# Three-boom tunnel drill jumbo with work basket

**Who needs it, and why**
- Contractors driving road, rail and hydropower tunnels by drill and blast. They want to drill and charge a whole face from one set-up.

**Face and holes**
- Arched faces up to 12 m wide and 10 m high, with holes parallel to the tunnel.
- Holes 4.7 m deep in one pass.
- Mates with the customers' drill: 20 kW hydraulic, 20 kN thrust, T38 rods, 48 mm bits on R32.
- A feed keeps its direction within a few degrees while its boom moves.

**Work basket**
- 600 kg, to EN 280.
- Floor at least 8 m up, and within reach of every hole on the face.

**Carrier**
- Drives on its own diesel at 15 km/h or more.
- At most 3.4 m wide without the booms.
- At most 4.3 m high over carrier and operators' station when travelling. When drilling, the operators must see over the booms.
- Ground clearance of 300 mm or more.
- Complete rig at most 52 t.

**Supply and surroundings**
- Site mains: 380 V, three-phase, 400 A, up to 90 m away.
- Water, grit, blasting fumes and falling stones.
- Wearing parts are changed underground.

**Safety**
- Nothing drops if power or oil fails, and people in the basket can still get down.
- The rig must not be able to tip through an operator's mistake.

**Business**
- 20 rigs a year.
- Middle-priced. Reliability matters more than the last saving.
- We are a heavy-equipment maker with plate cutting, bending, welding, turning, large milling, painting and an assembly hall. Foundries, forges, extruders, rolling and moulding shops, heat treaters and hydraulics and driveline suppliers are within reach.

---

**Where the booms have to stand**

The face sets the layout. An outer boom needs to drill 6 m off centre, at the crown and at the floor, with its feed straight ahead. I let boom and wrist each swing 45°. The boom is 4.8 m long from lift pin to wrist and telescopes another 1.6 m. The rod lies 0.54 m beside and 0.815 m above the roll axis, so rolling the feed over adds 0.98 m in any direction. With a joint of 0.13 m at each end of the boom, half the width is then 1.29 + 6.66 × sin 45° + 0.98 = 6.98 m. Without the telescope the floor's corners are out of reach: with the root lowered, 1.42 m off centre, even a level boom gets only 5.97 m out.

A root fixed at 2.6 m is too low: with the boom at 68°, the highest parallel hole is at 2.61 + 5.93 + 0.15 + 0.98 = 9.7 m. One fixed at 5.6 m is too high, as the wrist's 40° of upward pitch leaves the lowest parallel hole 0.6 m above the floor. One fixed at 3.5 m would reach both, but a hole at the 10 m crown would ask 57° of lift, with short cylinder levers and the thrust 6.5 m above the root. From 5.6 m the same hole asks 31°, with the thrust 4.4 m above it. So each outer boom stands on a console carried by an arm and a link, each 1,860 long, as a parallelogram. Turning from -50° to +55° moves the root 2.95 m and keeps it upright. The third boom sits low in the middle of a welded tower, with the basket boom above it.

**Two cylinders, two motions**

Separate lift and swing cylinders would each have to carry the worst load alone. I put two 130/100 cylinders below the boom in a triangle: equal strokes lift, opposite strokes swing. A cross link joins an upright 90 pin to a level 70 pin, and lugs on it meet a web at 45°.

To hold the feed's direction I could fit angle sensors and computed control, but they would have to survive at the boom head. Instead, each base cylinder feeds the wrist cylinder on the other side. The lift cylinder's rod side is 5,419 mm² and the wrist piston 7,854 mm², a ratio of 0.69. The wrist triangle is 170 by 330 against 245 by 480, again 0.69, so both joints turn nearly alike. Two more lines to each wrist cylinder let the operator aim the feed alone.

The telescope is a 220 square tube in a 280 one, both with 15 walls. The 15 mm gap holds an 11.7 acetal pad and 3 of shims, which leaves 0.3 of play and can be reset as the pads wear. With an estimated 2 t at 4.4 m beyond the pads, the inner tube sees 86 kNm. Over about 730 cm³ that is 120 MPa. Full thrust at 45° of swing adds about 90, which leaves S355 a factor of 1.7 to yield; fatigue at the welds has yet to be worked out.

**Five metres of hole from a seven-metre beam**

A plain feed cylinder with 5.27 m of stroke would be over 10.5 m long when out, on a beam of 7.05 m. I use 2,635 of stroke and double it with ropes: 5,270 of drill travel. The drill's 20 kN asks 40 kN of the cylinder, or 104 bar on its 70 bore. Relief valves stop it at 44 kN, so a rope sees 22 kN against its 98 kN strength. The hose drum rides on the cylinder and takes up the slack.

The beam is extruded 6061 with four diamond rails, about 170 kg. The same section in steel would weigh nearly 500 kg at the far end of the boom. Sixty beams a year, some 420 m, make a die reasonable. Roll-formed stainless covers take the wear, and nylon liners run on them. The beam is joined 5,900 from its front, behind the holder's shoes at every position, while each cover runs through in one length.

**Getting people to the face**

Drawn right in, the middle feed still puts its nose 8.3 m ahead of the front axle, so the face stands there. With one 2.5 m stage, the basket's front would get only 6.0 m ahead at a hole 6 m off centre. With two stages it gets 9.2 m ahead. At 60° the floor stands 3.08 + 9.54 × sin 60° + 0.14 = 11.5 m up.

The levelling cylinder is in series with the lift cylinders, so the boom cannot come down ahead of the floor. A battery pump, a hand pump and hand overrides bring people down without mains or engine.

**The carrier**

An articulated frame would put a hinge under the hoses and decks. I weld one frame on two 220 × 450 × 25 hollow rails and steer the rear axle. Oil and fuel tanks fill the sides.

The raised station's roof is at 4.76 m, which is too high to travel. The station therefore slides down 900 on two masts. On its tyres the rig would tip with all booms out, by estimate. Four jacks carry it, the front pair 3.6 m apart on sliding outriggers. A safety controller gives the booms oil only while all jacks bear, both outriggers are out and the frame is level.

Each drilling boom has its own 55 kW motor and pump: 100 cm³ at 1,475 rpm and 210 bar is 52 kW before losses. With them it can pass 55, so the pump needs a power limit. With water pump, compressor and charger the rig draws about 360 A.

**What each axis has in hand**

These are ratings at 210 bar; the masses are estimates.
- Boom lift: 241 kNm near level, against 3.35 t at 5.8 m, or 190. At 68° the levers shrink to a third, leaving 80 against 71. Full thrust up there, 20 × 7.06 = 141, pushes the boom back harder than its weight and the cylinders' pull can hold, about 104.
- Boom swing: 87 kNm with one cylinder pulling, but only 2 × 279 × 0.22 × (1 - 190/241) = 26 while both carry a level boom fully out. Full thrust at 45° asks 20 × 4.7 = 94, and more with the feed rolled outward.
- Wrist: 78 kNm in pitch and 45 in swing. Thrust 0.98 m off the roll axis asks 20 in swing.
- Roll-over: 19 kNm from a bought helical actuator. With the feed lying across and fully out, about 20.7 is asked.
- Feed tilt: 26 kNm, against 750 kg at 2.5 m, or 18.
- Telescope 68 kN and feed extension 41 kN, both above the 20 kN thrust plus the weight they lift.
- Console arm: 168 kNm, against 4.55 t at 1.86 m, or 83.
- Steering: 18 kNm, to be tried on dry concrete.

Counterbalance valves hold the booms when the oil stops.

**Building and mending**

At 20 rigs a year, cut and welded S355 plate and sawn hollow section need no tooling. Lugs are bored in line after welding. The 140 cross links a year are milled from 42CrMo4 blocks, as they carry the whole boom. Pins are turned, hardened and ground; about half run in bronze bushes with grease nipples. Cylinders, axles, engine, gearbox, drills and valves are bought.

The frame and tower are welded first. Jacks, axles, reels and power units follow, then the consoles and the station. Booms and feeds are built aside. Each base plate is bolted on, reamed with its seat and dowelled before the boom is pinned. The hood goes on before the booms, and their hoses come last.

On each feed, a steel block with couplings on both faces anchors the drum's hoses, so every hose is changed alone. Hood sides swing up on gas springs; the roofs come off only to lift a unit out.

**Against the brief**

The base cylinders, roll-over actuator, wrist levers, consoles, pins and trunnions called for below are not yet changed in the model that follows; all of them hold up its release.

- Face: met, 13.9 m wide, with parallel holes up to 11.8 m where the face stands.
- Hole depth: met, 5.26 m.
- Customers' drill: rod and bit match, T38 to R32 and 48; the seat's 540 × 224 bolt pattern has to be checked against theirs.
- 20 kN thrust: missed at 45° of swing, with a level boom well before that, and near 68° of lift, until the nose pad bears on the rock. Its grip has to be tested. The base cylinders need larger bores, worked out for weight and full thrust together, and thicker rods that keep the rod side's 5,419 mm², so that the wrist and levelling cylinders can stay. Their room beside the tube and in the hoop, and the pressure in their rod sides, have to be checked. The miss near 68° stays, but outside the brief's face: the crown asks 31°, where the weight's 190 × cos 31° = 163 kNm outweighs the thrust's 20 × 4.4 = 88.
- Feed direction: to be tested. I estimate 1° of error in swing or lift alone and 5° in both. If that exceeds the buyer's few degrees, the wrist triangle must be matched anew.
- Basket height and reach: met, 11.5 m and the whole face, with the drilling booms swung clear. The 600 kg and EN 280 need the boom's lift and stresses worked out, then a load test; rail height (1,100) and toe board (100) are in place.
- Carrier width: missed with the arms down. It is 3.04 m from ladder to jack foot, but even without booms the consoles span 2 × (0.33 + 1.86 × cos 50° + 0.225) = 3.5 m. Each must come in by 60: the boom's seat moves inward on the console, and the console's outer side follows. The console's shoulder must then rise by some 75 to clear the folded link, the hoses' way over it has to be worked out anew, and the booms' 13.9 m of reach shrinks by 0.12.
- Travel height: met, 3.83 m over the station. How low the basket's canopy can be stowed has to be tried.
- View over the booms: to be tried from the raised station.
- Clearance: to be measured. It is 320 under the ladder before the tyres flatten under load.
- Speed: met, 19.8 km/h in top gear on the level.
- Mass: estimated at 46 t, to be weighed.
- Tipping: not shown on the jacks. The balance with all booms and the loaded basket out to one side has to be worked out, and the controller must also keep the jacks down while a boom is out.
- Mains: load met, 3 × 103 + 30 + 15 + 6 = 360 A against 400. The 100 m of cable fills the reel to its rim, so how it winds has to be tried. Its heating while wound has to be worked out, and may ask a larger cable and reel.
- Lowering without power, the interlocks, changing wearing parts underground, sealing against water, grit and fumes, and the roofs under falling stones: to be tested.
- Cost: not costed.

I accept some weak spots. With the arms down and the booms on, the hoops make the rig about 3.5 m wide, and the feeds must be folded inside that. Two stay open. Roll-over has 19 kNm against 20.7 in its worst attitude, and the pumps' peak pressure would barely cover that, so it needs a larger actuator. Wrist pitch falls to an estimated 31 kNm near its end, where 750 kg at 3.8 m and the actuator already ask 30; it needs a longer lever there, and has to be tried with the feed fully out. The wrist reaches each end of its range alone, not both together. The jacks reach only 120 below the tyres. The 40 mm clevis pins are highly stressed at full pump pressure, and the arm trunnions can yield in a stall. These two I do not accept: a boom can fall if either fails, so both must be sized for the cylinders' full force at peak pressure, with a lifting joint's usual margin; eyes and lugs grow with them. In a stall at 230 bar each arm cylinder can push 260 kN, which puts about 315 MPa on its 70 trunnion and 690 on the 40 pin at its foot; 90 and 60 would bring these to 155 and 205. The levelling cylinder's 40 pins would see 880, and the telescope's 40 head pin, with its wider span, about 1,080; they must grow too. The base cylinders' pins wait for the new bores.

design.py (build123d, millimetres) builds the pieces and their assembly, and ends with product, the parts list, where each made piece names the folder of its shop programs. Its other words: bodies: what moves as one, the first standing still; joins: how the copies of a body hold; joints: a tree, each at 0 in the pose drawn; stops: copies that meet at the end of a range; loops: pins that close a linkage; couples: gears, screws, belts and cables; cables: drawn only; order: each copy with the way it comes from, and how far; show: about six seconds of the product at work; carries: the load of its use; yearly: how many are made in a year; spec: the ratings, loads, sizes and flows of such a product; drives: what moves each axis; tools: tool points with their payload; tolerances: datums, sizes and fits that matter, by piece. Part 1 of 8:

FILE: design.py
"""Three-boom tunnel drill jumbo with a work basket. It faces -Y; the front axle stands over the origin."""

import functools
import math
from collections import defaultdict, namedtuple

from build123d import *


X, Y, Z = Vector(1, 0, 0), Vector(0, 1, 0), Vector(0, 0, 1)
BOTH = (1, -1)

S355, S235, CRMO = "structural steel S355", "mild steel S235", "alloy steel 42CrMo4"
ALUMINIUM, STAINLESS, BRONZE = "aluminium 6061-T6", "stainless steel 304", "phosphor bronze"
ACETAL, NYLON, RUBBER = "acetal (POM)", "PA6", "rubber NBR"
ORANGE, GREY, DARK, WHITE = "#e8681c paint", "#63666a paint", "#34373b paint", "#e4e2dd paint"
SLATE, BLACK, ZINC, YELLOW_ZINC = "#50565e paint", "#1c1d1f paint", "zinc steel", "#b5a465 zinc steel"

Section = namedtuple("Section", "w h wall")
Pin = namedtuple("Pin", "d grip")
Bush = namedtuple("Bush", "bore outer length")
Cross = namedtuple("Cross", "size offset bush")
Swivel = namedtuple("Swivel", "size offset bush lug_t lug_r web_t fork_t fork_r")
Ram = namedtuple("Ram", "bore rod outer closed stroke swivel inside pin guided", defaults=(None,) * 4)
Tripod = namedtuple("Tripod", "ram spread drop eye_x eye_z")

# ---------------------------------------------------------------- Fits and shared sizes
OIL_BAR, PUMP_BAR = 210, 230
PLAY = 0.08  # pins and shafts in their bores
PRESS = 0.09  # bushes in their seats
SQUEEZE = 1  # rubber plugs in their holes
END_PLAY = 1  # between an eye and each of its lugs
LEAD_IN = 1
PORT_D = 45  # where hoses pass a wall
WELD_FIT = 0.1  # all round a turned piece that is pushed through a plate and welded
SECTION_FIT = 3  # across a hollow section, as it is rolled, in a plate's window
CLEARANCE = {3: 3.4, 5: 5.5, 6: 6.6, 8: 9, 10: 11, 12: 13.5, 16: 17.5, 20: 22, 24: 26}
FINE_PITCH = {18: 1.5, 27: 2}  # ISO 9974 ports
PITCH = {3: 0.5, 5: 0.8, 6: 1, 8: 1.25, 10: 1.5, 12: 1.75, 16: 2, 20: 2.5, 24: 3, **FINE_PITCH}
HEXAGON = {8: (13, 5.3), 10: (16, 6.4), 12: (18, 7.5), 16: (24, 10), 20: (30, 12.5), 24: (36, 15)}  # ISO 4017: flats, height
CIRCLIP = {40: (37.5, 1.85, 1.75, 4.4), 50: (47, 2.15, 2, 5.1), 60: (57, 2.15, 2, 5.8),
           70: (67, 2.65, 2.5, 6.6), 90: (86.5, 3.15, 3, 8.2)}  # DIN 471: groove, its width, thickness, back
PIN_HEAD, PIN_RIM, PIN_TAIL, PIN_FLOAT = 8, 7, 9, 0.3

CROSS_BUSH = Bush(70, 80, 80)
SWIVEL_BUSH = Bush(60, 66, 55)
WRIST_BUSH = Bush(50, 56, 40)
TILT_BUSH = Bush(120, 130, 80)
DRY_BUSH = Bush(40, 44, 30)  # ISO 3547
SHAFT_BUSH = Bush(90, 100, 80)
GUIDE_BUSH = Bush(58, 70, 40)
CROSS_LINK = Cross(175, 130, CROSS_BUSH)
SWIVEL = Swivel(120, 85, SWIVEL_BUSH, 60, 55, 60, 35, 52)
WRIST_SWIVEL = Swivel(90, 70, WRIST_BUSH, 40, 48, 80, 25, 42)
SWIVEL_ROOM, NIPPLE_AT = 10, 12  # between a swivel block and its fork's bridge; from a bore's axis to its grease nipple
FORK_T, FORK_R, FORK_REACH, SWING_LUG_R = 30, 100, 190, 88
LUG_T, LUG_R, LUG_REACH, LUG_FOOT, EYE_D, EYE_W = 25, 45, 130, 130, 40, 80
FORK_AT = CROSS_LINK.size / 2 + END_PLAY + FORK_T / 2
LUG_AT = EYE_W / 2 + END_PLAY + LUG_T / 2
CROSS_PIN = Pin(CROSS_BUSH.bore, 2 * FORK_AT + FORK_T)
PIN_FLAT, STOP_BLOCK_W, STOP_BLOCK_L = CROSS_PIN.d / 2 + 1, 50, 60  # a block beside a flat on its head keeps a lift pin from turning
# A swing pin is locked in its link and turns in a flanged bush in each lug. A drilling boom, out and at 68 degrees, pulls 452 kN up and 227 kN forward:
# 46 MPa in the lower bush, 34 MPa on the upper flange, 160 MPa in the lug's neck. Its wrist has the same pieces, and 247 and 134 kN.
SWING_PIN_D, THRUST_D, THRUST_T, SWING_NECK, SWING_WEB_T, PIN_KEY_D = 90, 160, 5, (75, 100), 30, 20.5
SWING_BUSH, SWING_FOOT = Bush(SWING_PIN_D, 100, 80), 340  # each lug is as thick as its bush is long
STOP_LUG_HEEL, STOP_LUG_REACH, STOP_LUG_FRONT, STOP_LUG_FILLET, STOP_LUG_SLOT = 100, 140, 20, 14, 46  # on each side of a cross link
SWING_GAP = CROSS_LINK.size + END_PLAY + 2 * THRUST_T
SWING_PIN = Pin(SWING_PIN_D, SWING_GAP + 2 * (SWING_BUSH.length + 2 * END_PLAY))  # head and circlip stand clear of the lugs, so that neither takes thrust
CLEVIS_PIN = Pin(EYE_D, 2 * LUG_AT + LUG_T)
BALL_D, BALL_EYE_D, BALL_EYE_W = 72, 120, 34
STOP_SCREWS = [(s * 47, 0) for s in BOTH]  # the flange of stop buttons, sensors and latches
SENSOR_HALF, SENSOR_WIRE_Z, BOOM_SENSOR_X, BASKET_SENSOR_X, OUTRIGGER_SENSOR_X = 34, 37, 800, 900, 1000  # draw-wire sensors

PAD_L, PAD_W, PAD_T, PAD_PITCH, PAD_STEP, PAD_BACK, SIDE_PAD_RISE = 180, 140, 11.7, 90, 60, 110, 30  # wear pads in a tube's mouth
SHIM_T = 3  # under each pad and button; chosen from 1 to 5 at assembly, and again as they wear, for 0.3 of play
BUTTON_D, BUTTON_STEM, BUTTON_STEM_L, BUTTON_BACK = 138, 25, 14, 80  # wear buttons on a tube's tail

# ---------------------------------------------------------------- Drilling boom: X along it, from the lift pin
BASE_W, BASE_TOP, BASE_BOTTOM, BASE_T = 660, 190, -640, 50
BASE_BOLTS = [(s * 285, z) for s in BOTH for z in (95, 0, -95, -190)] + [(s * 90, -590) for s in BOTH]
DOWEL_D, BASE_DOWELS = 20, [(s * 250, -280) for s in BOTH]
OUTER, INNER, HEAD = Section(280, 280, 15), Section(220, 220, 15), Section(240, 240, 15)
END_T, DIAPHRAGM_T, COLLAR_T, COLLAR_RIM, SADDLE_T, RIB_T = 30, 25, 20, 22, 25, 15
TUBE_START = FORK_REACH + END_T
MOUTH_X, WRIST_X = 3305, 4800
INNER_START, HEAD_BACK = 420, 1490
INNER_L = WRIST_X - HEAD_BACK - INNER_START
RAM_TAIL_X = 300
HOOP_X, HOOP_L, HOOP_HALF, HOOP_TOP, HOOP_BOTTOM, HOOP_R, HOOP_T = 1200, 280, 345, -70, -470, 130, 10
TRAY, TRAY_L, TRAY_Z, TRAY_FRONT = Section(50, 50, 4), 2500, 200, -1300
BUNDLE_D, CLAMP_T, CLAMP_REACH = 130, 25, 90  # hose clamps
ROOT_CLAMP_X, TRAY_CLAMPS, HEAD_CLAMP_X = 620, (-3250, -1950), -420
FLAP_L, FLAP_W, FLAP_DROP, FLAP_T, FLAP_PITCH, FLAP_EDGE = 320, 610, 150, 8, 340, 30
ARCH_X, ARCH_HALF, ARCH_TOP, ARCH_W, ARCH_T, ARCH_R = -760, 262, 400, 60, 10, 20

# ---------------------------------------------------------------- Wrist and roll-over: X forward, from the swing pin
WRIST_W, WRIST_TOP, WRIST_BOTTOM, WRIST_T, LEDGE_L, LEDGE_T = 540, 420, -190, 30, 110, 12
WRIST_FACE = LUG_REACH + WRIST_T
ROLL_Z, ROLL_D, ROLL_SHAFT_D, ROLL_FLANGE_D, ROLL_FLANGE_T, ROLL_END = 150, 250, 140, 320, 45, 1045
ROLL_BOLT_CIRCLE, ROLL_BOLTS, YOKE_BOLT_CIRCLE, YOKE_BOLTS = 282, 12, 196, 10
PILOT_D, PILOT_L, PILOT_DOWELS = 60, 16, [(s * 62, 0) for s in BOTH]  # on both ends of the actuator
ROLL_TORQUE = 19000
YOKE_R, YOKE_GAP, YOKE_T, WRAP_R, WRAP_T = 165, 130, 20, 140, 10
TILT_X, TILT_Z = ROLL_END - YOKE_GAP / 2, 250
BOSS_D, BARREL_D, BARREL_NEAR, BARREL_FAR, CAP_T, CAP_CIRCLE = 150, 170, 220, 430, 20, 70
TILT_RAM_Y, TILT_FOOT, TILT_EYE_X = 310, (260, -215), 1130

# ---------------------------------------------------------------- Feed holder: X forward, from the cross shaft
HOLDER, HOLDER_Y, HOLDER_Z, HOLDER_REAR, HOLDER_FRONT = Section(160, 160, 8), 540, 145, -550, 1710
CHEEK_T, HOLDER_PIN_X, HOLDER_PORT_X, SHOE_SEATS = 20, 1150, 1260, (1420, -310)
CHEEK_NEAR, CHEEK_FAR = HOLDER_Y - HOLDER.w / 2 - CHEEK_T, HOLDER_Y + HOLDER.w / 2 + CHEEK_T
STUB_D, STUB_BOSS_D = 90, 98

# ---------------------------------------------------------------- Feed: X forward, from the front of the beam
BEAM_L, BEAM_H, BEAM_HALF, BEAM_WALL, BEAM_FLOOR, BEAM_Z, BEAM_HOME = 7050, 150, 65, 10, 18, 325, 2200
RAIL_Y, RAIL_Z, RAIL_TIP, RAIL_NECK, RAIL_FLAT = 85, 50, 22, 9, 3.6
COVER_T, COVER_R, COVER_LIP, COVER_GAP = 1, 5, 10, 0.05  # the lips spring over the rail's crests
SHOE_H, SHOE_IN, SHOE_OUT, SHOE_SCREW_Y, SHOE_END, LONG_SHOE, SHORT_SHOE = 70, 5, 66, 52, 45, 420, 250
LINER_LEG, LINER_T, LINER_TIP, KEEPER_T, SHOE_NECK = 30, 4, 29.4, 6, 38  # shoes and keepers pass the ropes' anchors 12 aside and 5 below
SLED_W, SLED_T, SLED_L, SLED_X = 2 * (RAIL_Y + SHOE_OUT) + 10, 15, 620, -5870  # at the end of its travel the sled meets the middle guide's carriage
SLED_Z, SHOE_PLATE_Z = 125, RAIL_Z + SHOE_H / 2  # the upper shoes are taller, to make room for the sheaves
SLED_TOP = SLED_Z + SLED_T
DRILL_DECK_T = 20
DRILL_SEAT = SLED_Z + DRILL_DECK_T
ROD_Z, ROD_L, ROD_FLATS, ROD_START, SHANK_D, COUPLING_D, COUPLING_L, BIT_D = 240, 5525, 35, -5395, 38, 55, 170, 48  # T38, R32
DRILL_X, DRILL_L, FEED_FORCE = -5560, 1008, 20000
DRILL_BOLTS = [(i * 270, j * 112) for i in BOTH for j in BOTH]
NOSE_T, NOSE_BLOCK_T, BUFFER_D, BUFFER_T, BUFFER_Z = 25, 50, 230, 94, 190
BUFFER_SCREWS = [(s * 40, 150) for s in BOTH]
BEAM_SCREWS = [(i * RAIL_Y, j * RAIL_Z) for i in BOTH for j in BOTH]
FEED_RAM_Z, SOCKET_TOP, AXLE_D, AXLE_COLLAR_D, SHEAVE_D, SHEAVE_T, ROPE_D = 30, 89, DRY_BUSH.bore, 54, 180, DRY_BUSH.length, 10
ROPE_Z, ROPE_GROOVE_R = SOCKET_TOP + 0.5 + SHEAVE_T / 2, 5.4
EAR_X, EAR_T, EAR_HALF, TERMINAL_TIP, TERMINAL_THREAD, TERMINAL_L = 130, 25, 21, 95, 110, 180  # the ropes' anchors and threaded ends
GUIDE_X, GUIDE_CARRIAGE_X, DRUM_X, ANCHOR_X = -2700, -2790, -6830, -3400
DRUM_D, DRUM_RIM_D, DRUM_H, DRUM_T, DRUM_HUB_D = 400, 456, 200, 4, 70
STRIP_FRONT, STRIP_L, STRIP_H, STRIP_T = -1750, 2150, 25, 12
STRIP_SCREWS, ANCHOR_SCREWS = (-1800, -2600, -3870), [ANCHOR_X + x for x in (-120, -40, 40, 120)]
BULKHEAD_X, HOSE_D, HOSE_PITCH, HOSE_STAGGER = -3700, 30, 32, 40
DRILL_LINES = ("percussion", "return", "rotation left", "rotation right", "water", "oiled air")
HOSE_LEVELS = [182 + HOSE_PITCH * k for k in range(len(DRILL_LINES))]
HOSE_Y = DRUM_D / 2 + HOSE_D / 2 + 3
BULKHEAD_Y = HOSE_Y + HOSE_STAGGER / 2
FOOT_L, FOOT_W, FOOT_T, EXTENSION_X, RACK_XS = 200, 150, 12, -5000, (-370, -4700)
FOOT_SCREWS = [(i * 80, j * 22) for i in BOTH for j in BOTH]

# ---------------------------------------------------------------- Basket boom: X along it; basket: X forward, from its pin
BASKET_MOUTH_X, SECOND_START, SECOND_MOUTH_X, THIRD_START, THIRD_END, BASKET_PIN_X = 3850, 260, 4170, 650, 4420, 4540
THIRD = Section(160, 160, 12)
SECOND_RAM_X, HORN_X, LEVEL_EYE_X = 460, -300, 170
FLOOR_REAR, FLOOR_FRONT, FLOOR_REAR_HALF, FLOOR_FRONT_HALF, FLOOR_Z, FLOOR_T, FLOOR_R = 150, 1690, 680, 520, 130, 5, 150
MESH_HOLE, MESH_PITCH = (72, 15), (120, 25)
TOE_H, TOE_T = 100, 4
KEEL, KEEL_Y, JOIST, JOIST_XS = Section(80, 60, 5), 275, Section(50, 50, 4), (470, 820, 1220)
RAILING_D, RAILING_WALL, RAILING_H, SIDE_POST_XS = 35, 2.5, 1100, (1020, 440)  # EN 280
KNEE_RAIL_Z, HAND_RAIL_Z, COPE_SHORT = (RAILING_H - RAILING_D) / 2, RAILING_H - RAILING_D / 2, 8  # a post's ears end short of the rail's axis
GATE_SLEEVE_D, GATE_SLEEVE_L = 50, 120
STANCHION, STANCHION_X, STANCHION_TOP, BRIDGE_T = Section(80, 80, 6), 30, 1085, 20
CANOPY_W, CANOPY_T, CANOPY_KNEE_Z, CANOPY_SLOPE, CANOPY_REACH, CANOPY_TUBE_D = 1300, 3, 2250, 12, 700, 60

# ---------------------------------------------------------------- Carrier
HALF_W, WHEELBASE, AXLE_Z, BELLY_Z, DECK_Z, DECK_T = 1450, 4000, 700, 440, 1380, 20
TYRE_D, TYRE_W, RIM_D, WHEEL_X, WHEEL_DISH, DISC_T, STUD_CIRCLE, STUDS, HUB_D = 1320, 375, 610, 1044, 212, 14, 335, 10, 280
KINGPIN_X, STEERING_ARM, STEERING_FOOT, TRUNNION_Y = 900, 200, (100, 320), 510
TRACK_EYE, TRACK_Z, TRACK_T = Vector(65, 220), -245, 40  # splayed so that the inner wheel turns 50 degrees to the outer's 38
ROCKING_PAD = (300, 420)  # where the rear axle's stop pads meet the flat under a frame rail
KINGPIN_TENON = (-22, 22, -15, 15, -230, 230)  # keys the track arm
TYRE_ROOM_XS, TYRE_ROOM_Y, TYRE_ROOM_Z = (560, 1320), 3280, 1470
FRAME_RAIL, FRAME_RAIL_X = Section(220, 450, 25), 360
UNDER_DECK, WAIST = DECK_Z - DECK_T, FRAME_RAIL_X + FRAME_RAIL.w / 2
UNDER_RAIL, RAIL_AXIS_Z = UNDER_DECK - FRAME_RAIL.h, UNDER_DECK - FRAME_RAIL.h / 2
FORE_WEBS, AFT_WEBS = (-520, -250, 300, 800), (5200, 6100, 7000)
NOSE_Y, BAY_FRONT, BAY_REAR, HOOD_FRONT, WELL_REAR, HOOD_REAR, TAIL_Y = -600, 1750, 3100, 3400, 4860, 5580, 7520
RAIL_JOINT = (NOSE_Y + TAIL_Y) / 2
SEAT_T, SKIRT_T, TANK_T, FUEL_L, NOSE_CHEEK_T = 30, 20, 10, 190, 30
FRONT_BEAM, OUTRIGGER = Section(310, 360, 30), Section(220, 270, 25)
FRONT_BEAM_Y, FRONT_BEAM_Z, FRONT_BEAM_HALF, OUTRIGGER_START, OUTRIGGER_L, OUTRIGGER_PIN = -1055, 780, 1220, 105, 1130, (55, -72)
JACK_W, JACK_DEEP, JACK_X, JACK_TOP, JACK_BOTTOM, JACK_T, JACK_PLATE_T, JACK_FOOT_D, JACK_FOOT_H = 270, 175, 115, 1150, 560, 20, 30, 320, 120
REAR_JACK_X = 900
MUDGUARD_R, MUDGUARD_T = 725, 6
LAMP, LAMP_DEEP, LAMP_BOX_Y, LAMP_Z, FRONT_LAMPS, ROOF_LAMPS = 115, 60, -1400, 910, (-345, -115, 115, 345), (-880, -460, 460, 880)
TOWER_T, TOWER_FACE_T, TOWER_TOP, TOWER_STEP = 40, 50, 3230, 2270
MIDDLE_ROOT, BASKET_ROOT = (0, 70, 2140), (0, 490, 3080)
ARM_Y, ARM_GAP, ARM_W, ARM_L, ARM_PIVOT, LINK_RISE, ARM_EYE, ARM_FOOT = 1300, 390, 350, 1860, (330, 2420), 675, (928, -314), (570, 500)
ARM_PIN = Pin(SHAFT_BUSH.bore, ARM_GAP + 2 * TOWER_T)
ARM_PLATE_AT, ARM_RAM_AT, TRUNNION_D, PIN_EYE_D = (ARM_GAP + TOWER_T) / 2, 230, 70, 138
CONSOLE_ROOT, CONSOLE_TOP, CONSOLE_OUT, CONSOLE_IN = (-110, 1615), 1920, 225, -445
VALVE_WALL_Y, VALVE_WALL_T, VALVE_WALL_TOP, VALVE_X, VALVE_ZS = 1810, 15, 2480, 790, (1680, 2130)
CAB_HALF, CAB_FRONT, CAB_TOE, CAB_REAR, CAB_FLOOR, CAB_WAIST, CAB_SILL, CAB_T, CAB_FLOOR_T = 1130, 1960, 2090, 3120, 2585, 3390, 3700, 6, 15
COLUMN_X, COLUMN_Y, COLUMN_BOTTOM, COLUMN_TOP, MAST_TOP, MAST_PIN_Z = 430, 2950, 2355, 3790, 2810, 1420
ROOF_POST, ROOF_POST_X = Section(90, 90, 8), 385
ROOF_HALF, ROOF_FRONT, ROOF_REAR, ROOF_Z, ROOF_T, FASCIA_H, FASCIA_T = 1100, 2020, 3500, 4750, 10, 200, 8
HOOD_T, HOOD_SHOULDER, HOOD_TOP, HOOD_WALL_T, HOOD_POST, SHELF_Z, SHELF_T = 4, 2260, 2480, 8, Section(60, 60, 10), 1640, 20
PACK_X, MOTOR_Y, THIRD_PACK_Y, MOTOR_H = 930, 3960, 5950, 225  # IEC 225M
STACK_D, STACK_X, STACK_INSET, STACK_TOP = 110, 250, 730, 2600  # exhaust and air intake, from the hood's ends
GEARBOX_Y, ENGINE_Y, RADIATOR_Y, AUXILIARY_Y, BATTERY_Y, UNIT_FOOT_T = 2125, 4365, 5350, 5200, 6550, 22
CABINET_HALF, CABINET_FRONT, CABINET_REAR, CABINET_H, CABINET_T = 700, 7000, 7400, 980, 5
WALL_STOPS, TAIL_STOPS = [(s * 1050, 1470) for s in BOTH], [(s * 930, 7450) for s in BOTH]  # within reach from the ground
REEL_Y, REEL_Z, REEL_D, REEL_X, REEL_W, REEL_CORE_D, REEL_DISC_D, REEL_RIM_W, SPOKES = 6500, 1790, 1720, 1110, 250, 940, 1060, 40, 8
STAND_X, STAND_T, REEL_DISC_T, REEL_RIM_T = 950, 25, 20, 20
LADDER_Y, UPPER_LADDER_X, RUNG_L, RUNG_D, STRINGER_T = 2290, 1295, 440, 35, 12  # the upper one stands beside the doorway, 125 clear of the lifting cab
DOOR_FRONT, DOOR_REAR, DOOR_SILL, DOOR_T, DOOR_LAP, HINGE_D, HINGE_L = 2600, 3050, 100, 4, 20, 24, 60

# ---------------------------------------------------------------- Cylinders: bore, rod, barrel, closed length, stroke
# swivel: the block that its forked rod holds; inside: the tube that its eye spans; pin: a larger barrel eye; guided: the tube in which its gland slides
LIFT_RAM = Ram(130, 100, 150, 1270, 960, SWIVEL)  # on a steep boom the outer cylinder's stroke ends the swing, before the inner one meets the tube
WRIST_RAM = Ram(100, 45, 116, 838, 582, WRIST_SWIVEL)
BOOM_RAM = Ram(90, 63, 105, 3120, 1600, inside=OUTER)
TILT_RAM = Ram(100, 50, 116, 870, 510, pin=TRUNNION_D)
EXTENSION_RAM = Ram(75, 56, 86, 2150, 1800)
FEED_RAM = Ram(70, 45, 78, 4300, 2635)
FIRST_RAM = Ram(90, 63, 105, 3090, 2500)
SECOND_RAM = Ram(80, 63, 92, 3820, 2500, inside=INNER, guided=THIRD)
LEVEL_RAM = Ram(135, 56, 150, 745, 520)  # in series with the rod sides of both lift cylinders: trimmed level at 45 degrees, the floor stays within 4
ARM_RAM, ARM_STAGE = Ram(120, 108, 140, 1010, 780), Ram(92, 80, 108, 1010, 780)  # the two stages of one cylinder
CAB_RAM = Ram(63, 40, 75, 1420, 900, inside=THIRD)
OUTRIGGER_RAM = Ram(50, 30, 60, 780, 450, inside=FRONT_BEAM)
STEERING_RAM = Ram(80, 40, 95, 660, 330)
JACK_RAM = Ram(130, 90, 150, 630, 480)
# A lift cylinder's rod side has 0.69 of a wrist cylinder's area, and the wrist's triangle is 0.69 of the base's, so both turn alike.
BASE_TRIPOD = Tripod(LIFT_RAM, 245, 480, 1700, -260)
WRIST_TRIPOD = Tripod(WRIST_RAM, 170, 330, 1050, -270)
RAM_NOSE_X = RAM_TAIL_X + BOOM_RAM.closed
DRILL_TRAVEL = 2 * FEED_RAM.stroke

SWING, LIFT, WRIST_PITCH, ROLL, TILT = (-45, 45), (-45, 68), (-68, 40), (-180, 180), (-3, 90)
Pose = namedtuple("Pose", "swing lift out pitch yaw roll tilt feed")
LEFT_POSE = Pose(-14.5, 6.5, 1410, -6, -2.5, 5.5, 6, 420)
MIDDLE_POSE = Pose(-8, 12.2, 1360, -8, 0, -2, -1.8, 1690)
RIGHT_POSE = Pose(17.2, 1, 1570, -1.5, -17.4, -4, 2, 350)
ARM_RANGE, ARM_POSE = (-50, 55), 55
BASKET_LIFT, BASKET_SWING_POSE, BASKET_LIFT_POSE, FIRST_POSE, SECOND_POSE = (-35, 60), 7.6, 33, 2500, 2110
STEERING, ROCKING = (-50, 38), (-8, 8)
JACK_POSE, DOOR_SWING = 400, 94.4


# ================================================================ Ways of modelling that many pieces share
pieces = {}


def title(make):
    """A piece's name: make_boom_tube gives "Boom tube"."""
    return make.__name__.removeprefix("make_").replace("_", " ").capitalize()


def listed(**entry):
    def enter(make):
        pieces[title(make)] = entry if "bought" in entry else {"folder": make.__name__.removeprefix("make_"), **entry}
        return functools.cache(make)

    return enter


def made(material, finish, **more):
    return listed(material=material, finish=finish, **more)


def bought(what, finish=None, kg=None, **more):
    return listed(bought=what, **({"finish": finish, "grams": round(kg * 1000)} if finish else {}), **more)


def thread(d, start, way, length, male=False, pitch=None):
    return {"male": male, "d": d, "pitch": pitch or PITCH[d], "from": list(start), "to": list(Vector(start) + way * length)}


def at(x=0, y=0, z=0, up=Z, along=None):
    """A place: the piece's Z points up, and its X along."""
    return Plane((x, y, z), x_dir=along or (Y if abs(up.X) > 0.99 else X), z_dir=up).location


def side(x=0, y=0, z=0, hand=1):
    """A plate that stands in the XZ plane; hand -1 turns it over."""
    return at(x, y, z, -Y * hand, X * hand)


def level(x=0, y=0, z=0, hand=1):
    """A plate that lies flat; hand -1 turns it over about Y."""
    return at(x, y, z, Z * hand, X * hand)


def across(x=0, y=0, z=0, hand=1):
    """A plate that stands in the YZ plane; hand -1 turns it over."""
    return at(x, y, z, X * hand, Y * hand)


def polar(radius, degrees):
    return radius * math.cos(math.radians(degrees)), radius * math.sin(math.radians(degrees))


def circle_of(count, diameter, start=0):
    return [polar(diameter / 2, start + 360 * k / count) for k in range(count)]


def grid(length, width):
    return [(i * length / 2, j * width / 2) for i in BOTH for j in BOTH]


def holes(spots, d):
    return [(x, y, d) for x, y in spots]


def box(x0, x1, y0, y1, r=0):
    return [(x0, y0, r), (x1, y0, r), (x1, y1, r), (x0, y1, r)]


def oblong(length, width, r=0):
    return box(-length / 2, length / 2, -width / 2, width / 2, r)


def mirrored(half):
    """An outline that is symmetric about Y, from its right half, bottom to top."""
    return [*half, *((-x, *rest) for x, *rest in reversed(half))]


Eye = namedtuple("Eye", "x y r")


def course(corners, closed=True):
    """Lines and arcs through corners: (x, y), (x, y, fillet radius), or an Eye that is passed anticlockwise."""
    rounds = []
    for k, corner in enumerate(corners):
        here, r = Vector(corner[:2]), corner[2] if len(corner) > 2 else 0
        if r and not isinstance(corner, Eye):
            back, ahead = ((Vector(corners[n % len(corners)][:2]) - here).normalized() for n in (k - 1, k + 1))
            here += (back + ahead).normalized() * r / math.sqrt((1 - back.dot(ahead)) / 2)
            r = math.copysign(r, ahead.cross(back).Z)
        rounds.append((here, r))
    runs = []
    for (a, ra), (b, rb) in zip(rounds, rounds[1:] + rounds[:closed]):
        way = (b - a).normalized().rotate(Axis.Z, math.degrees(math.asin((ra - rb) / (b - a).length)))
        runs.append((a + way.cross(Z) * ra, b + way.cross(Z) * rb, way, rb))
    edges = []
    for (start, end, way, r), following in zip(runs, runs[1:] + runs[:1]):
        edges.append(Edge.make_line(start, end))
        if r:
            edges.append(Edge.make_tangent_arc(end, way, following[0]))
    return edges


def outline(corners):
    face = Face(Wire(course(corners)))
    return face if face.normal_at().Z > 0 else -face


def plate(t, corners, bores=(), windows=()):
    """A flat piece about z = 0: its outline (or a disc's diameter), round holes (x, y, d) and windows."""
    with BuildPart() as part:
        with BuildSketch(Plane.XY.offset(-t / 2)):
            if isinstance(corners, list):
                add(outline(corners))
            else:
                Circle(corners / 2)
            for size in {d for _, _, d in bores}:
                with Locations([(x, y) for x, y, d in bores if d == size]):
                    Circle(size / 2, mode=Mode.SUBTRACT)
            if windows:
                add([outline(window) for window in windows], mode=Mode.SUBTRACT)
        extrude(amount=t)
    return part.part


def lug(t, radius, bore, reach, foot):
    """An eye round the origin, with its welded foot at x = -reach."""
    return plate(t, [(-reach, -foot / 2), Eye(0, 0, radius), (-reach, foot / 2)], [(0, 0, bore)])


def gusset(t, length, height, toe=12):
    return plate(t, [(0, 0), (length, 0), (length, toe), (toe, height), (0, height)])


Drilling = namedtuple("Drilling", "at way d depth kind", defaults=("plain",))  # kind: plain, tapped or reamed


def drilled(blank, drillings):
    """Drills a blank. A tapped hole is drawn at its major diameter, with the core drilled four pitches deeper."""
    with BuildPart() as part:
        add(blank)
        for hole in drillings:
            with Locations(Plane(hole.at, z_dir=hole.way)):
                Cylinder(hole.d / 2, hole.depth, align=STANDING, mode=Mode.SUBTRACT)
                if hole.kind == "tapped":
                    Cylinder(core(hole.d) / 2, hole.depth + 4 * PITCH[hole.d], align=STANDING, mode=Mode.SUBTRACT)
    return part.part


def core(d):
    return round(d - PITCH[d], 1)


def tapped(drillings):
    return [thread(h.d, h.at, h.way, h.depth) for h in drillings if h.kind == "tapped"]


def tapped_through(t, spots, d):
    return [thread(d, (x, y, t / 2), -Z, t) for x, y in spots]


STANDING = (Align.CENTER, Align.CENTER, Align.MIN)


def hollow(section, length, drillings=()):
    """A length of rectangular hollow section along X, w along Y and h along Z."""
    with BuildPart() as part:
        with BuildSketch(Plane.YZ):
            RectangleRounded(section.w, section.h, 2 * section.wall)
            RectangleRounded(section.w - 2 * section.wall, section.h - 2 * section.wall, section.wall, mode=Mode.SUBTRACT)
        extrude(amount=length)
    return drilled(part.part, drillings)


def profile(corners, length, drillings=()):
    """A length of bar or extrusion along X; corners are (y, z)."""
    with BuildPart() as part:
        with BuildSketch(Plane.YZ):
            add(outline(corners))
        extrude(amount=length)
    return drilled(part.part, drillings)


def turned(corners, drillings=()):
    """A round piece about Z; corners are (radius, z)."""
    with BuildPart() as part:
        with BuildSketch(Plane.XZ):
            add(outline(corners))
        revolve(axis=Axis.Z)
    return drilled(part.part, drillings)


def ring(bore, outer, length, c=LEAD_IN):
    """A sleeve that stands on z = 0, with its four edges chamfered by c."""
    with BuildPart() as part:
        with BuildSketch():
            Circle(outer / 2)
            Circle(bore / 2, mode=Mode.SUBTRACT)
        extrude(amount=length)
        if c:
            chamfer(part.edges().filter_by(GeomType.CIRCLE), c)
    return part.part


def bung(hole, head, rise, length, bore=0):
    """A rubber plug or grommet whose stem, along -Z, is squeezed into a hole."""
    stem = (hole + SQUEEZE) / 2
    return turned([(bore / 2, -length), (stem, -length), (stem, 0), (head / 2, 0), (head / 2, rise), (bore / 2, rise)])


def bush(size):
    """Its bore closes to size as it is pressed in."""
    return ring(size.bore + PRESS, size.outer + PRESS, size.length)


def grease_hole(mouth, way, depth):
    """The thread of a grease nipple, with its core drilled on into a bore."""
    return [Drilling(mouth, way, 10, 12, "tapped"), Drilling(mouth, way, core(10), depth)]


def grease_way(outer, length, size):
    return grease_hole((outer / 2, 0, length / 2), -X, (outer - size.bore) / 2)


def bearing_tube(outer, length, size):
    """A thick tube with a seat for a bush in each end, and a grease way into the room between them."""
    r, seat, bore, c = outer / 2, size.outer / 2, size.bore / 2 + 2, LEAD_IN
    end = [(bore, size.length), (seat, size.length), (seat, c), (seat + c, 0), (r, 0)]
    return turned(end + [(x, length - z) for x, z in reversed(end)], grease_way(outer, length, size))


def grooved_end(d, z, way=-1):
    """Corners of a shaft's end with a DIN 471 groove, from the axis to the flank at z; the end looks along way."""
    (groove, width, *_), r, c = CIRCLIP[d], (d - PLAY) / 2, LEAD_IN
    return [(x, z + way * out) for x, out in ((0, PIN_TAIL), (r - c, PIN_TAIL), (r, PIN_TAIL - c), (r, width), (groove / 2, width), (groove / 2, 0), (r, 0))]


def pin(size):
    """A headed pin, hardened and ground. The head bears on z = 0 and the shank points to +Z."""
    r, head, c = (size.d - PLAY) / 2, size.d / 2 + PIN_RIM, LEAD_IN
    return turned([*grooved_end(size.d, size.grip + PIN_FLOAT, 1), (r, 0), (head, 0), (head, c - PIN_HEAD), (head - c, -PIN_HEAD), (0, -PIN_HEAD)])


Fold = namedtuple("Fold", "t radius corners")  # sheet thickness, inside radius, and the corners of its middle line


def middle_line(fold):
    first, *bends, last = fold.corners
    return course([first, *((x, y, fold.radius + fold.t / 2) for x, y in bends), last], closed=False)


def folded(fold, width, drillings=()):
    """Bent sheet: its section lies in XY, and it runs from z = 0 to width."""
    skins = []
    for s in BOTH:
        skins.append([])
        for edge in middle_line(fold):
            a, b, c = (edge @ u + (edge % u).cross(Z) * s * fold.t / 2 for u in (0, 0.5, 1))
            skins[-1].append(Edge.make_line(a, c) if edge.geom_type == GeomType.LINE else Edge.make_three_point_arc(a, b, c))
    ends = [Edge.make_line(skins[0][k] @ u, skins[1][k] @ u) for k, u in ((0, 0), (-1, 1))]
    with BuildPart() as part:
        extrude(Face(Wire(skins[0] + skins[1] + ends)), amount=width, dir=Z)
    return drilled(part.part, drillings)


Pipe = namedtuple("Pipe", "d wall radius corners")  # a tube, and the corners of its centre line in XY


def pipe_line(pipe):
    first, *bends, last = pipe.corners
    return course([first, *((x, y, pipe.radius) for x, y in bends), last], closed=False)


def bent(pipe):
    edges = pipe_line(pipe)
    with BuildPart() as part:
        with BuildSketch(Plane(edges[0] @ 0, x_dir=Z, z_dir=edges[0] % 0)):
            Circle(pipe.d / 2)
            Circle(pipe.d / 2 - pipe.wall, mode=Mode.SUBTRACT)
        sweep(path=Wire(edges))
    return part.part


def block(x0, x1, y0, y1, z0, z1, r=0):
    """A block of a bought unit, with its upright edges rounded by r."""
    return Solid.extrude(Pos(0, 0, z0) * outline(box(x0, x1, y0, y1, r)), Z * (z1 - z0))


def post(d, start, way, length):
    """A round part of a bought unit."""
    return Solid.make_cylinder(d / 2, length, Plane(start, z_dir=way))


def unit(solids, hollows=()):
    """The outside of a bought unit."""
    with BuildPart() as part:
        add(solids)
        if hollows:
            add(hollows, mode=Mode.SUBTRACT)
    return part.part


def walls(section):
    """Each wall of a hollow section: its outward direction and its distance from the axis."""
    return [(Y, section.w / 2), (-Y, section.w / 2), (Z, section.h / 2), (-Z, section.h / 2)]


def pad_keys(upright):
    """Where the bolts key a pad, along and across it: two in a side pad, and four in those above and below, which carry the load."""
    return [(PAD_STEP / 2, s * PAD_PITCH / 2) for s in BOTH] if upright else grid(PAD_STEP, PAD_PITCH)


def pad_seats(section, mouth):
    """Each wall's outward direction, and the point on it over the middle of its pad. The front beam's side pads lie high, clear of the outrigger's pin."""
    return [(out, X * (mouth - PAD_BACK) + out * far + Z * (SIDE_PAD_RISE if out.Y and section is FRONT_BEAM else 0)) for out, far in walls(section)]


def pad_holes(section, mouth, hand=1):
    return [Drilling(seat + X * hand * u + out.cross(X) * v, -out, 20, section.wall, "tapped") for out, seat in pad_seats(section, mouth) for u, v in pad_keys(out.Y)]


def button_holes(section, x=BUTTON_BACK):
    return [Drilling(X * x + out * far, -out, BUTTON_STEM, section.wall, "reamed") for out, far in walls(section)]


def pin_hole(section, x, z=0):
    return [Drilling((x, section.w / 2, z), -Y, EYE_D, section.w)]


def sensor_holes(section, x):
    return [Drilling((x, y, section.h / 2), -Z, 5, 9, "tapped") for y, _ in STOP_SCREWS]


def collar(section):
    return plate(COLLAR_T, oblong(section.w + 2 * COLLAR_RIM, section.h + 2 * COLLAR_RIM, 35), windows=[slip_over(section)])


def slip_over(section, x=0, y=0):
    """The window by which a plate is slipped over a hollow section; it is welded with its upper edge lying on the section."""
    w, h = (section.w + SECTION_FIT) / 2, section.h / 2
    return box(x - w, x + w, y - h - SECTION_FIT, y + h + WELD_FIT, 2 * section.wall)


# ================================================================ Standard parts
def hexagon_bolt(d, length):
    flats, height = HEXAGON[d]
    with BuildPart() as part:
        with BuildSketch():
            RegularPolygon(flats / 2, 6, major_radius=False)
        extrude(amount=height)
        add(post(d, (0, 0, 0), -Z, length))
    return part.part


def cap_screw(d, length):
    head, key = {3: (5.5, 2.5), 5: (8.5, 4), 6: (10, 5), 8: (13, 6), 10: (16, 8), 12: (18, 10), 16: (24, 14), 20: (30, 17)}[d]
    with BuildPart() as part:
        Cylinder(head / 2, d, align=STANDING)
        with BuildSketch(Plane.XY.offset(d)):
            RegularPolygon(key / 2, 6, major_radius=False)
        extrude(amount=-0.55 * d, mode=Mode.SUBTRACT)
        add(post(d, (0, 0, 0), -Z, length))
    return part.part


def hexagon_nut(d, height):
    with BuildPart() as part:
        with BuildSketch():
            RegularPolygon(HEXAGON[d][0] / 2, 6, major_radius=False)
            Circle(d / 2, mode=Mode.SUBTRACT)
        extrude(amount=height)
    return part.part


def circlip(d):
    groove, _, t, back = CIRCLIP[d]
    with BuildPart() as part:
        with BuildSketch():
            Circle(groove / 2 + 2 * back / 3)
            Circle(groove / 2, mode=Mode.SUBTRACT)
            Rectangle(d, d / 20, align=(Align.MIN, Align.CENTER), mode=Mode.SUBTRACT)
        extrude(amount=t)
    return part.part


def cylinder_name(ram):
    ends = "ball and fork" if ram.swivel else "eyes, fed through its rod, guide ring" if ram.guided else "eyes"
    return f"hydraulic cylinder {ram.bore}/{ram.rod} x {ram.stroke}, {ends}, with counterbalance valve, {OIL_BAR} bar"


def fork_pin(swivel):
    return Pin(swivel.bush.bore, swivel.size + 2 * (END_PLAY + swivel.fork_t))


def foot_pin(swivel):
    return Pin(swivel.bush.bore, swivel.size + 2 * (END_PLAY + swivel.lug_t))


def ram_ends(ram):
    """From the barrel's pin: where the barrel begins and ends, and where the piston stands when closed."""
    start, neck = (75, ram.swivel.size / 2 + 2 * SWIVEL_ROOM + ram.swivel.fork_t) if ram.swivel else (55, 70)
    return start, ram.closed - neck, ram.closed - neck - ram.stroke - 90


def barrel_kg(ram):
    return round(6.2e-6 * ((ram.outer**2 - ram.bore**2) * ram.closed + ram.outer**2 * 120))


def rod_kg(ram):
    return round(6.2e-6 * (ram.rod**2 * (ram.stroke + 200) + ram.bore**2 * 50) + 3)


def ram_barrel(ram):
    """Along X from its pin, which lies along Y; the valve block looks to +Z."""
    start, end, piston = ram_ends(ram)
    if ram.swivel:
        eye = [post(BALL_EYE_D, (0, -BALL_EYE_W / 2, 0), Y, BALL_EYE_W), block(0, start, -BALL_EYE_W / 2, BALL_EYE_W / 2, -42, 42)]
        seat = Solid.make_sphere(BALL_D / 2 + 0.2, Plane.XZ)
    else:
        wide = ram.inside.w - 2 * ram.inside.wall - END_PLAY if ram.inside else 2 * LUG_AT - LUG_T - END_PLAY  # in a tube, the eye is faced to suit it
        eye = [post((ram.pin or EYE_D) + 32, (0, -wide / 2, 0), Y, wide), block(0, start, -24, 24, -24, 24)]
        seat = post(ram.pin or EYE_D, (0, -wide / 2, 0), Y, wide)
    valve = block(start + 40, start + 130, -25, 25, 0, ram.outer / 2 + 22, 5)
    gland = ram.guided.w - 2 * ram.guided.wall - SECTION_FIT if ram.guided else ram.outer + 6
    return unit([*eye, post(ram.outer, (start, 0, 0), X, end - start), post(gland, (end - 45, 0, 0), X, 45), valve],
                [seat, post(ram.bore, (piston, 0, 0), X, ram.stroke + 45), post(ram.rod + 0.2, (end - 45, 0, 0), X, 45)])


def ram_rod(ram):
    """Along -X from its pin, with the piston."""
    piston = ram_ends(ram)[2] - ram.closed
    bore, wide = fork_pin(ram.swivel) if ram.swivel else (EYE_D, EYE_W)
    if ram.swivel:
        r, t, neck = ram.swivel.fork_r, ram.swivel.fork_t, ram.swivel.size / 2 + SWIVEL_ROOM
        end = [post(2 * r, (0, -wide / 2, 0), Y, wide), block(-neck - t, 0, -wide / 2, wide / 2, -r, r)]
        jaw = [block(-neck, r, t - wide / 2, wide / 2 - t, -r, r)]
        neck += t
    else:
        end, jaw, neck = [post(72, (0, -wide / 2, 0), Y, wide)], [], 22
    return unit([*end, post(ram.rod, (piston, 0, 0), X, -piston - neck), post(ram.bore - 0.2, (piston, 0, 0), X, 45)], [post(bore, (0, -wide / 2, 0), Y, wide), *jaw])


@bought("ISO4017 M10x16")
def make_bolt_m10x16():
    return hexagon_bolt(10, 16)


@bought("ISO4017 M16x50")
def make_bolt_m16x50():
    return hexagon_bolt(16, 50)


@bought("ISO4017 M20x25")
def make_bolt_m20x25():
    return hexagon_bolt(20, 25)


@bought("ISO4017 M20x40")
def make_bolt_m20x40():
    return hexagon_bolt(20, 40)


@bought("ISO4017 M20x50")
def make_bolt_m20x50():
    return hexagon_bolt(20, 50)


@bought("ISO4017 M20x80")
def make_bolt_m20x80():
    return hexagon_bolt(20, 80)


@bought("ISO4017 M24x65")
def make_bolt_m24x65():
    return hexagon_bolt(24, 65)


@bought("ISO4762 M3x6")
def make_screw_m3x6():
    return cap_screw(3, 6)


@bought("ISO4762 M5x12")
def make_screw_m5x12():
    return cap_screw(5, 12)


@bought("ISO4762 M8x22")
def make_screw_m8x22():
    return cap_screw(8, 22)


@bought("ISO4762 M12x30")
def make_screw_m12x30():
    return cap_screw(12, 30)


@bought("ISO4762 M12x40")
def make_screw_m12x40():
    return cap_screw(12, 40)


@bought("ISO4762 M12x50")
def make_screw_m12x50():
    return cap_screw(12, 50)


@bought("ISO4762 M12x90")
def make_screw_m12x90():
    return cap_screw(12, 90)


@bought("ISO4762 M16x40")
def make_screw_m16x40():
    return cap_screw(16, 40)


@bought("ISO4762 M16x70")
def make_screw_m16x70():
    return cap_screw(16, 70)


@bought("hexagon flange bolt DIN 6921 M12 x 40, 10.9", "zinc steel", 0.06, threads=[thread(12, (0, 0, 0), -Z, 40, True)])
def make_flange_bolt():
    with BuildPart() as part:
        with BuildSketch():
            RegularPolygon(8, 6, major_radius=False)
        extrude(amount=11.5)
        Cylinder(13, 2.5, align=STANDING)
        add(post(12, (0, 0, 0), -Z, 40))
    return part.part


@bought("ISO4032 M16")
def make_nut_m16():
    return hexagon_nut(16, 14.8)


@bought("ISO2338 20x80")
def make_dowel_20x80():
    return unit([post(DOWEL_D, (0, 0, 0), Z, 80)])


@bought("ISO2338 10x40")
def make_dowel_10x40():
    return unit([post(10, (0, 0, 0), Z, 40)])


@bought("grease nipple DIN 71412 A, M10 x 1.5", "zinc steel", 0.008, threads=[thread(10, (0, 0, 0), -Z, 8, True)])
def make_grease_nipple():
    with BuildPart() as part:
        with BuildSketch():
            RegularPolygon(5.5, 6, major_radius=False)
        extrude(amount=3)
        add(turned([(0, -8), (5, -8), (5, 3), (2.4, 6), (3.25, 8), (2, 10.5), (0, 10.5)]))
    return part.part


@bought("shaft circlip DIN 471 40 x 1.75", "blackened steel", 0.006, material="spring steel", flexible=True)
def make_circlip_40():
    return circlip(40)


@bought("shaft circlip DIN 471 50 x 2", "blackened steel", 0.01, material="spring steel", flexible=True)
def make_circlip_50():
    return circlip(50)


@bought("shaft circlip DIN 471 60 x 2", "blackened steel", 0.013, material="spring steel", flexible=True)
def make_circlip_60():
    return circlip(60)


@bought("shaft circlip DIN 471 70 x 2.5", "blackened steel", 0.022, material="spring steel", flexible=True)
def make_circlip_70():
    return circlip(70)


@bought("shaft circlip DIN 471 90 x 3", "blackened steel", 0.045, material="spring steel", flexible=True)
def make_circlip_90():
    return circlip(90)


@bought(cylinder_name(LIFT_RAM), DARK, barrel_kg(LIFT_RAM))
def make_lift_barrel():
    return ram_barrel(LIFT_RAM)


@bought(cylinder_name(LIFT_RAM), "chrome", rod_kg(LIFT_RAM))
def make_lift_rod():
    return ram_rod(LIFT_RAM)


@bought(cylinder_name(WRIST_RAM), DARK, barrel_kg(WRIST_RAM))
def make_wrist_barrel():
    return ram_barrel(WRIST_RAM)


@bought(cylinder_name(WRIST_RAM), "chrome", rod_kg(WRIST_RAM))
def make_wrist_rod():
    return ram_rod(WRIST_RAM)


@bought(cylinder_name(BOOM_RAM), DARK, barrel_kg(BOOM_RAM))
def make_telescope_barrel():
    return ram_barrel(BOOM_RAM)


@bought(cylinder_name(BOOM_RAM), "chrome", rod_kg(BOOM_RAM))
def make_telescope_rod():
    return ram_rod(BOOM_RAM)


@bought(cylinder_name(TILT_RAM), DARK, barrel_kg(TILT_RAM))
def make_tilt_barrel():
    return ram_barrel(TILT_RAM)


@bought(cylinder_name(TILT_RAM), "chrome", rod_kg(TILT_RAM))
def make_tilt_rod():
    return ram_rod(TILT_RAM)


@bought(cylinder_name(EXTENSION_RAM), DARK, barrel_kg(EXTENSION_RAM))
def make_extension_barrel():
    return ram_barrel(EXTENSION_RAM)


@bought(cylinder_name(EXTENSION_RAM), "chrome", rod_kg(EXTENSION_RAM))
def make_extension_rod():
    return ram_rod(EXTENSION_RAM)


@bought(cylinder_name(OUTRIGGER_RAM), DARK, barrel_kg(OUTRIGGER_RAM))
def make_outrigger_barrel():
    return ram_barrel(OUTRIGGER_RAM)


@bought(cylinder_name(OUTRIGGER_RAM), "chrome", rod_kg(OUTRIGGER_RAM))
def make_outrigger_rod():
    return ram_rod(OUTRIGGER_RAM)


@bought(cylinder_name(STEERING_RAM), DARK, barrel_kg(STEERING_RAM))
def make_steering_barrel():
    return ram_barrel(STEERING_RAM)


@bought(cylinder_name(STEERING_RAM), "chrome", rod_kg(STEERING_RAM))
def make_steering_rod():
    return ram_rod(STEERING_RAM)


@bought(cylinder_name(CAB_RAM), DARK, barrel_kg(CAB_RAM))
def make_cab_barrel():
    return ram_barrel(CAB_RAM)


@bought(cylinder_name(CAB_RAM), "chrome", rod_kg(CAB_RAM))
def make_cab_rod():
    return ram_rod(CAB_RAM)


@bought(cylinder_name(FIRST_RAM), DARK, barrel_kg(FIRST_RAM))
def make_first_stage_barrel():
    return ram_barrel(FIRST_RAM)


@bought(cylinder_name(FIRST_RAM), "chrome", rod_kg(FIRST_RAM))
def make_first_stage_rod():
    return ram_rod(FIRST_RAM)


@bought(cylinder_name(SECOND_RAM), DARK, barrel_kg(SECOND_RAM))
def make_second_stage_barrel():
    return ram_barrel(SECOND_RAM)


@bought(cylinder_name(SECOND_RAM), "chrome", rod_kg(SECOND_RAM))
def make_second_stage_rod():
    return ram_rod(SECOND_RAM)


@bought(cylinder_name(LEVEL_RAM), DARK, barrel_kg(LEVEL_RAM))
def make_level_barrel():
    return ram_barrel(LEVEL_RAM)


@bought(cylinder_name(LEVEL_RAM), "chrome", rod_kg(LEVEL_RAM))
def make_level_rod():
    return ram_rod(LEVEL_RAM)


@bought(cylinder_name(LIFT_RAM), "steel", 1)
def make_lift_ball():
    return eye_ball()


@bought(cylinder_name(WRIST_RAM), "steel", 1)
def make_wrist_ball():
    return eye_ball()


def eye_ball():
    """The wide inner ring of the spherical bearing in a barrel's eye."""
    start = (0, 0, -EYE_W / 2)
    return unit([Solid.make_sphere(BALL_D / 2), post(48, start, Z, EYE_W)], [post(EYE_D, start, Z, EYE_W)])


# ================================================================ Pivots and wear pads
@made(CRMO, ZINC)
def make_cross_pin():
    with BuildPart() as part:
        add(pin(CROSS_PIN))
        split(bisect_by=Plane.YZ.offset(PIN_FLAT), keep=Keep.BOTTOM)
    return part.part


def swing_pin_holes():
    """The cross hole for the two bolts that lock it in the link, and a grease way from each end to the middle of a bush."""
    grip, r, deep = SWING_PIN.grip, (SWING_PIN_D - PLAY) / 2, PIN_TAIL + SWING_BUSH.length / 2
    ways = [Drilling((0, r, grip / 2), -Y, PIN_KEY_D, 2 * r)]
    for end, s in ((-PIN_HEAD, 1), (grip + PIN_FLOAT + PIN_TAIL, -1)):
        ways += [Drilling((0, r, end + s * deep), -Y, 6, r), *grease_hole((0, 0, end), Z * s, deep + 6)]
    return ways


@made(CRMO, ZINC, threads=tapped(swing_pin_holes()))
def make_swing_pin():
    return drilled(pin(SWING_PIN), swing_pin_holes())

@made(S355, ORANGE)
def make_stop_block():
    """Beside a lift pin's flat, or as the catch of a hood door's latch."""
    return plate(PIN_HEAD, oblong(STOP_BLOCK_W, STOP_BLOCK_L))


@made(BRONZE, "bronze")
def make_swing_bush():
    """Its flange lies under z = 0 and takes the link's thrust; its bore closes to size as it is pressed in."""
    bore, r, length, c = (SWING_BUSH.bore + PRESS) / 2, (SWING_BUSH.outer + PRESS) / 2, SWING_BUSH.length, LEAD_IN
    return turned([(bore + c, -THRUST_T), (THRUST_D / 2, -THRUST_T), (THRUST_D / 2, 0), (r, 0), (r, length - c), (r - c, length),
                   (bore + c, length), (bore, length - c), (bore, c - THRUST_T)])


@made(CRMO, ZINC)
def make_clevis_pin():
    return pin(CLEVIS_PIN)


@made(CRMO, ZINC)
def make_lift_foot_pin():
    return pin(foot_pin(SWIVEL))


@made(CRMO, ZINC)
def make_lift_fork_pin():
    return pin(fork_pin(SWIVEL))


@made(CRMO, ZINC)
def make_wrist_foot_pin():
    return pin(foot_pin(WRIST_SWIVEL))


@made(CRMO, ZINC)
def make_wrist_fork_pin():
    return pin(fork_pin(WRIST_SWIVEL))


@made(CRMO, ZINC)
def make_outer_tube_pin():
    return pin(Pin(EYE_D, OUTER.w))


@made(CRMO, ZINC)
def make_head_pin():
    return pin(Pin(EYE_D, HEAD.w))


@made(CRMO, ZINC)
def make_holder_pin():
    return pin(Pin(EYE_D, HOLDER.w))


@made(BRONZE, "bronze")
def make_cross_bush():
    return bush(CROSS_BUSH)


@made(BRONZE, "bronze")
def make_swivel_bush():
    return bush(SWIVEL_BUSH)


@made(BRONZE, "bronze")
def make_shaft_bush():
    return bush(SHAFT_BUSH)


@made(BRONZE, "bronze")
def make_wrist_bush():
    return bush(WRIST_BUSH)


@made(BRONZE, "bronze")
def make_tilt_bush():
    return bush(TILT_BUSH)


def cross_grease_ways(size):
    """One into the room between the two bushes of each bore that has them."""
    r, depth = size.size / 2, (size.size - size.bush.bore) / 2 + 3
    upright = [] if size is CROSS_LINK else grease_hole((NIPPLE_AT, r, 0), -Y, depth)
    return upright + grease_hole((size.offset - NIPPLE_AT, 0, -r), Z, depth)


def cross_bores(size):
    """Centre, axis, diameter, and depth from each face. A cross link's upright bore takes the swing pin itself."""
    r, seat = size.size / 2, size.bush.outer
    if size is CROSS_LINK:
        return [(Vector(), Z, SWING_PIN_D, r), (X * size.offset, Y, seat, size.bush.length)]
    return [(Vector(), Z, seat, r), (X * size.offset, Y, seat, r)]


def cross(size):
    """The link of a universal joint: one bore along Z at the origin, one along Y at x = offset, each with a round end."""
    r = size.size / 2
    with BuildPart() as part:
        with BuildSketch(Plane.XY.offset(-r)):
            add(outline([Eye(0, 0, r), (size.offset + r, -r), (size.offset + r, r)]))
        extrude(amount=size.size)
        with BuildSketch(Plane.XZ.offset(-r)):
            add(outline([(-r, -r), Eye(size.offset, 0, r), (-r, r)]))
        extrude(amount=size.size, mode=Mode.INTERSECT)
        for centre, axis, d, depth in cross_bores(size):
            with Locations([Plane(centre - way * r, z_dir=way) for way in (axis, -axis)]):
                Cylinder(d / 2 - 2, r, align=STANDING, mode=Mode.SUBTRACT)
                Cylinder(d / 2, depth, align=STANDING, mode=Mode.SUBTRACT)
                Cone(d / 2 + LEAD_IN, d / 2, LEAD_IN, align=STANDING, mode=Mode.SUBTRACT)
    return drilled(part.part, cross_grease_ways(size))


PIN_LOCKS = [Drilling((0, s * CROSS_LINK.size / 2, 0), -Y * s, 20, (CROSS_LINK.size - SWING_PIN_D) / 2 + 2, "tapped") for s in BOTH]


def stop_lug(s):
    """The corners of a cross link's lug, from heel to root. Its flank lies flat on the swing web at the end of the swing."""
    (ahead, aside), web = polar(1, SWING[1]), LUG_REACH - SWING_WEB_T - PIN_FLOAT
    flank = [((y * aside - web) / ahead, s * y) for y in (STOP_LUG_HEEL, STOP_LUG_REACH)]
    return [*flank, (STOP_LUG_FRONT, s * STOP_LUG_REACH), (STOP_LUG_FRONT, s * CROSS_LINK.size / 2, STOP_LUG_FILLET)]


@made(CRMO, ORANGE, threads=tapped(cross_grease_ways(CROSS_LINK) + PIN_LOCKS))
def make_cross_link():
    """A stop lug stands on each side, behind the boom's fork; a slot in it lets a socket reach the swing pin's bolt."""
    r = CROSS_LINK.size / 2
    with BuildPart() as part:
        with BuildSketch(Plane.XY.offset(-r)):
            add(outline([Eye(0, 0, r), *stop_lug(-1), (r / 2, -r), (r / 2, r), *reversed(stop_lug(1))]))
            Circle(SWING_PIN_D / 2 + 2 * LEAD_IN, mode=Mode.SUBTRACT)
        extrude(amount=CROSS_LINK.size)
        with Locations([(0, s * 2 * r, 0) for s in BOTH]):
            Box(2 * r, 2 * r, STOP_LUG_SLOT, mode=Mode.SUBTRACT)
        add(cross(CROSS_LINK))
    return drilled(part.part, PIN_LOCKS)


@made(CRMO, ORANGE, threads=tapped(cross_grease_ways(SWIVEL)))
def make_swivel_block():
    return cross(SWIVEL)


@made(CRMO, ORANGE, threads=tapped(cross_grease_ways(WRIST_SWIVEL)))
def make_wrist_swivel_block():
    return cross(WRIST_SWIVEL)


def foot_lug(swivel):
    """Lies flat, so that a steep cylinder bends it; hence its thickness, and the web that ties it to its fellow."""
    return lug(swivel.lug_t, swivel.lug_r, swivel.bush.bore, LUG_REACH, LUG_FOOT)


def foot_web(swivel):
    return plate(swivel.web_t, oblong(2 * swivel.lug_r, swivel.size + 2 * END_PLAY))


@made(S355, ORANGE)
def make_lift_foot_lug():
    return foot_lug(SWIVEL)


@made(S355, ORANGE)
def make_lift_foot_web():
    return foot_web(SWIVEL)


@made(S355, ORANGE)
def make_wrist_foot_lug():
    return foot_lug(WRIST_SWIVEL)


@made(S355, ORANGE)
def make_wrist_foot_web():
    return foot_web(WRIST_SWIVEL)


@made(S355, ORANGE)
def make_swing_lug():
    """Narrow where the boom's fork swings past it, and wide at its foot. It is bevelled and welded right through."""
    (x, y), shoulder = SWING_NECK, SWING_WEB_T - LUG_REACH
    half = [(-x, y, 15), (shoulder, SWING_FOOT / 2, 10), (-LUG_REACH, SWING_FOOT / 2, 0)]
    return plate(SWING_BUSH.length, [*((u, -v, r) for u, v, r in reversed(half)), Eye(0, 0, SWING_LUG_R), *half], [(0, 0, SWING_BUSH.outer)])


@made(S355, ORANGE)
def make_swing_web():
    """Ties a plate's two swing lugs, so that the fork can't spread, and is the stop that the cross link's lugs meet."""
    return plate(SWING_WEB_T, oblong(SWING_FOOT - 20, SWING_GAP))


@made(S355, ORANGE)
def make_fork_lug():
    return lug(FORK_T, FORK_R, CROSS_PIN.d, FORK_REACH, 224)


@made(S355, ORANGE)
def make_clevis_lug():
    return lug(LUG_T, LUG_R, EYE_D, LUG_REACH, 130)


# A pad lies between two tubes, keyed by the tips of bolts that are screwed through the outer one.
PAD_KEY_D = 20.5
PAD_HOLES = [Drilling((PAD_L / 2 + u, v, PAD_T), -Z, PAD_KEY_D, PAD_T) for u, v in pad_keys(False)]


@made(ACETAL, "black plastic")
def make_wear_pad():
    return profile(box(-PAD_W / 2, PAD_W / 2, 0, PAD_T), PAD_L, PAD_HOLES)


@made(STAINLESS, "stainless steel")
def make_pad_shim():
    return plate(SHIM_T, oblong(PAD_L, PAD_W), holes(pad_keys(False), PAD_KEY_D))


@made(STAINLESS, "stainless steel")
def make_button_shim():
    return plate(SHIM_T, BUTTON_D, [(0, 0, BUTTON_STEM + 0.5)])
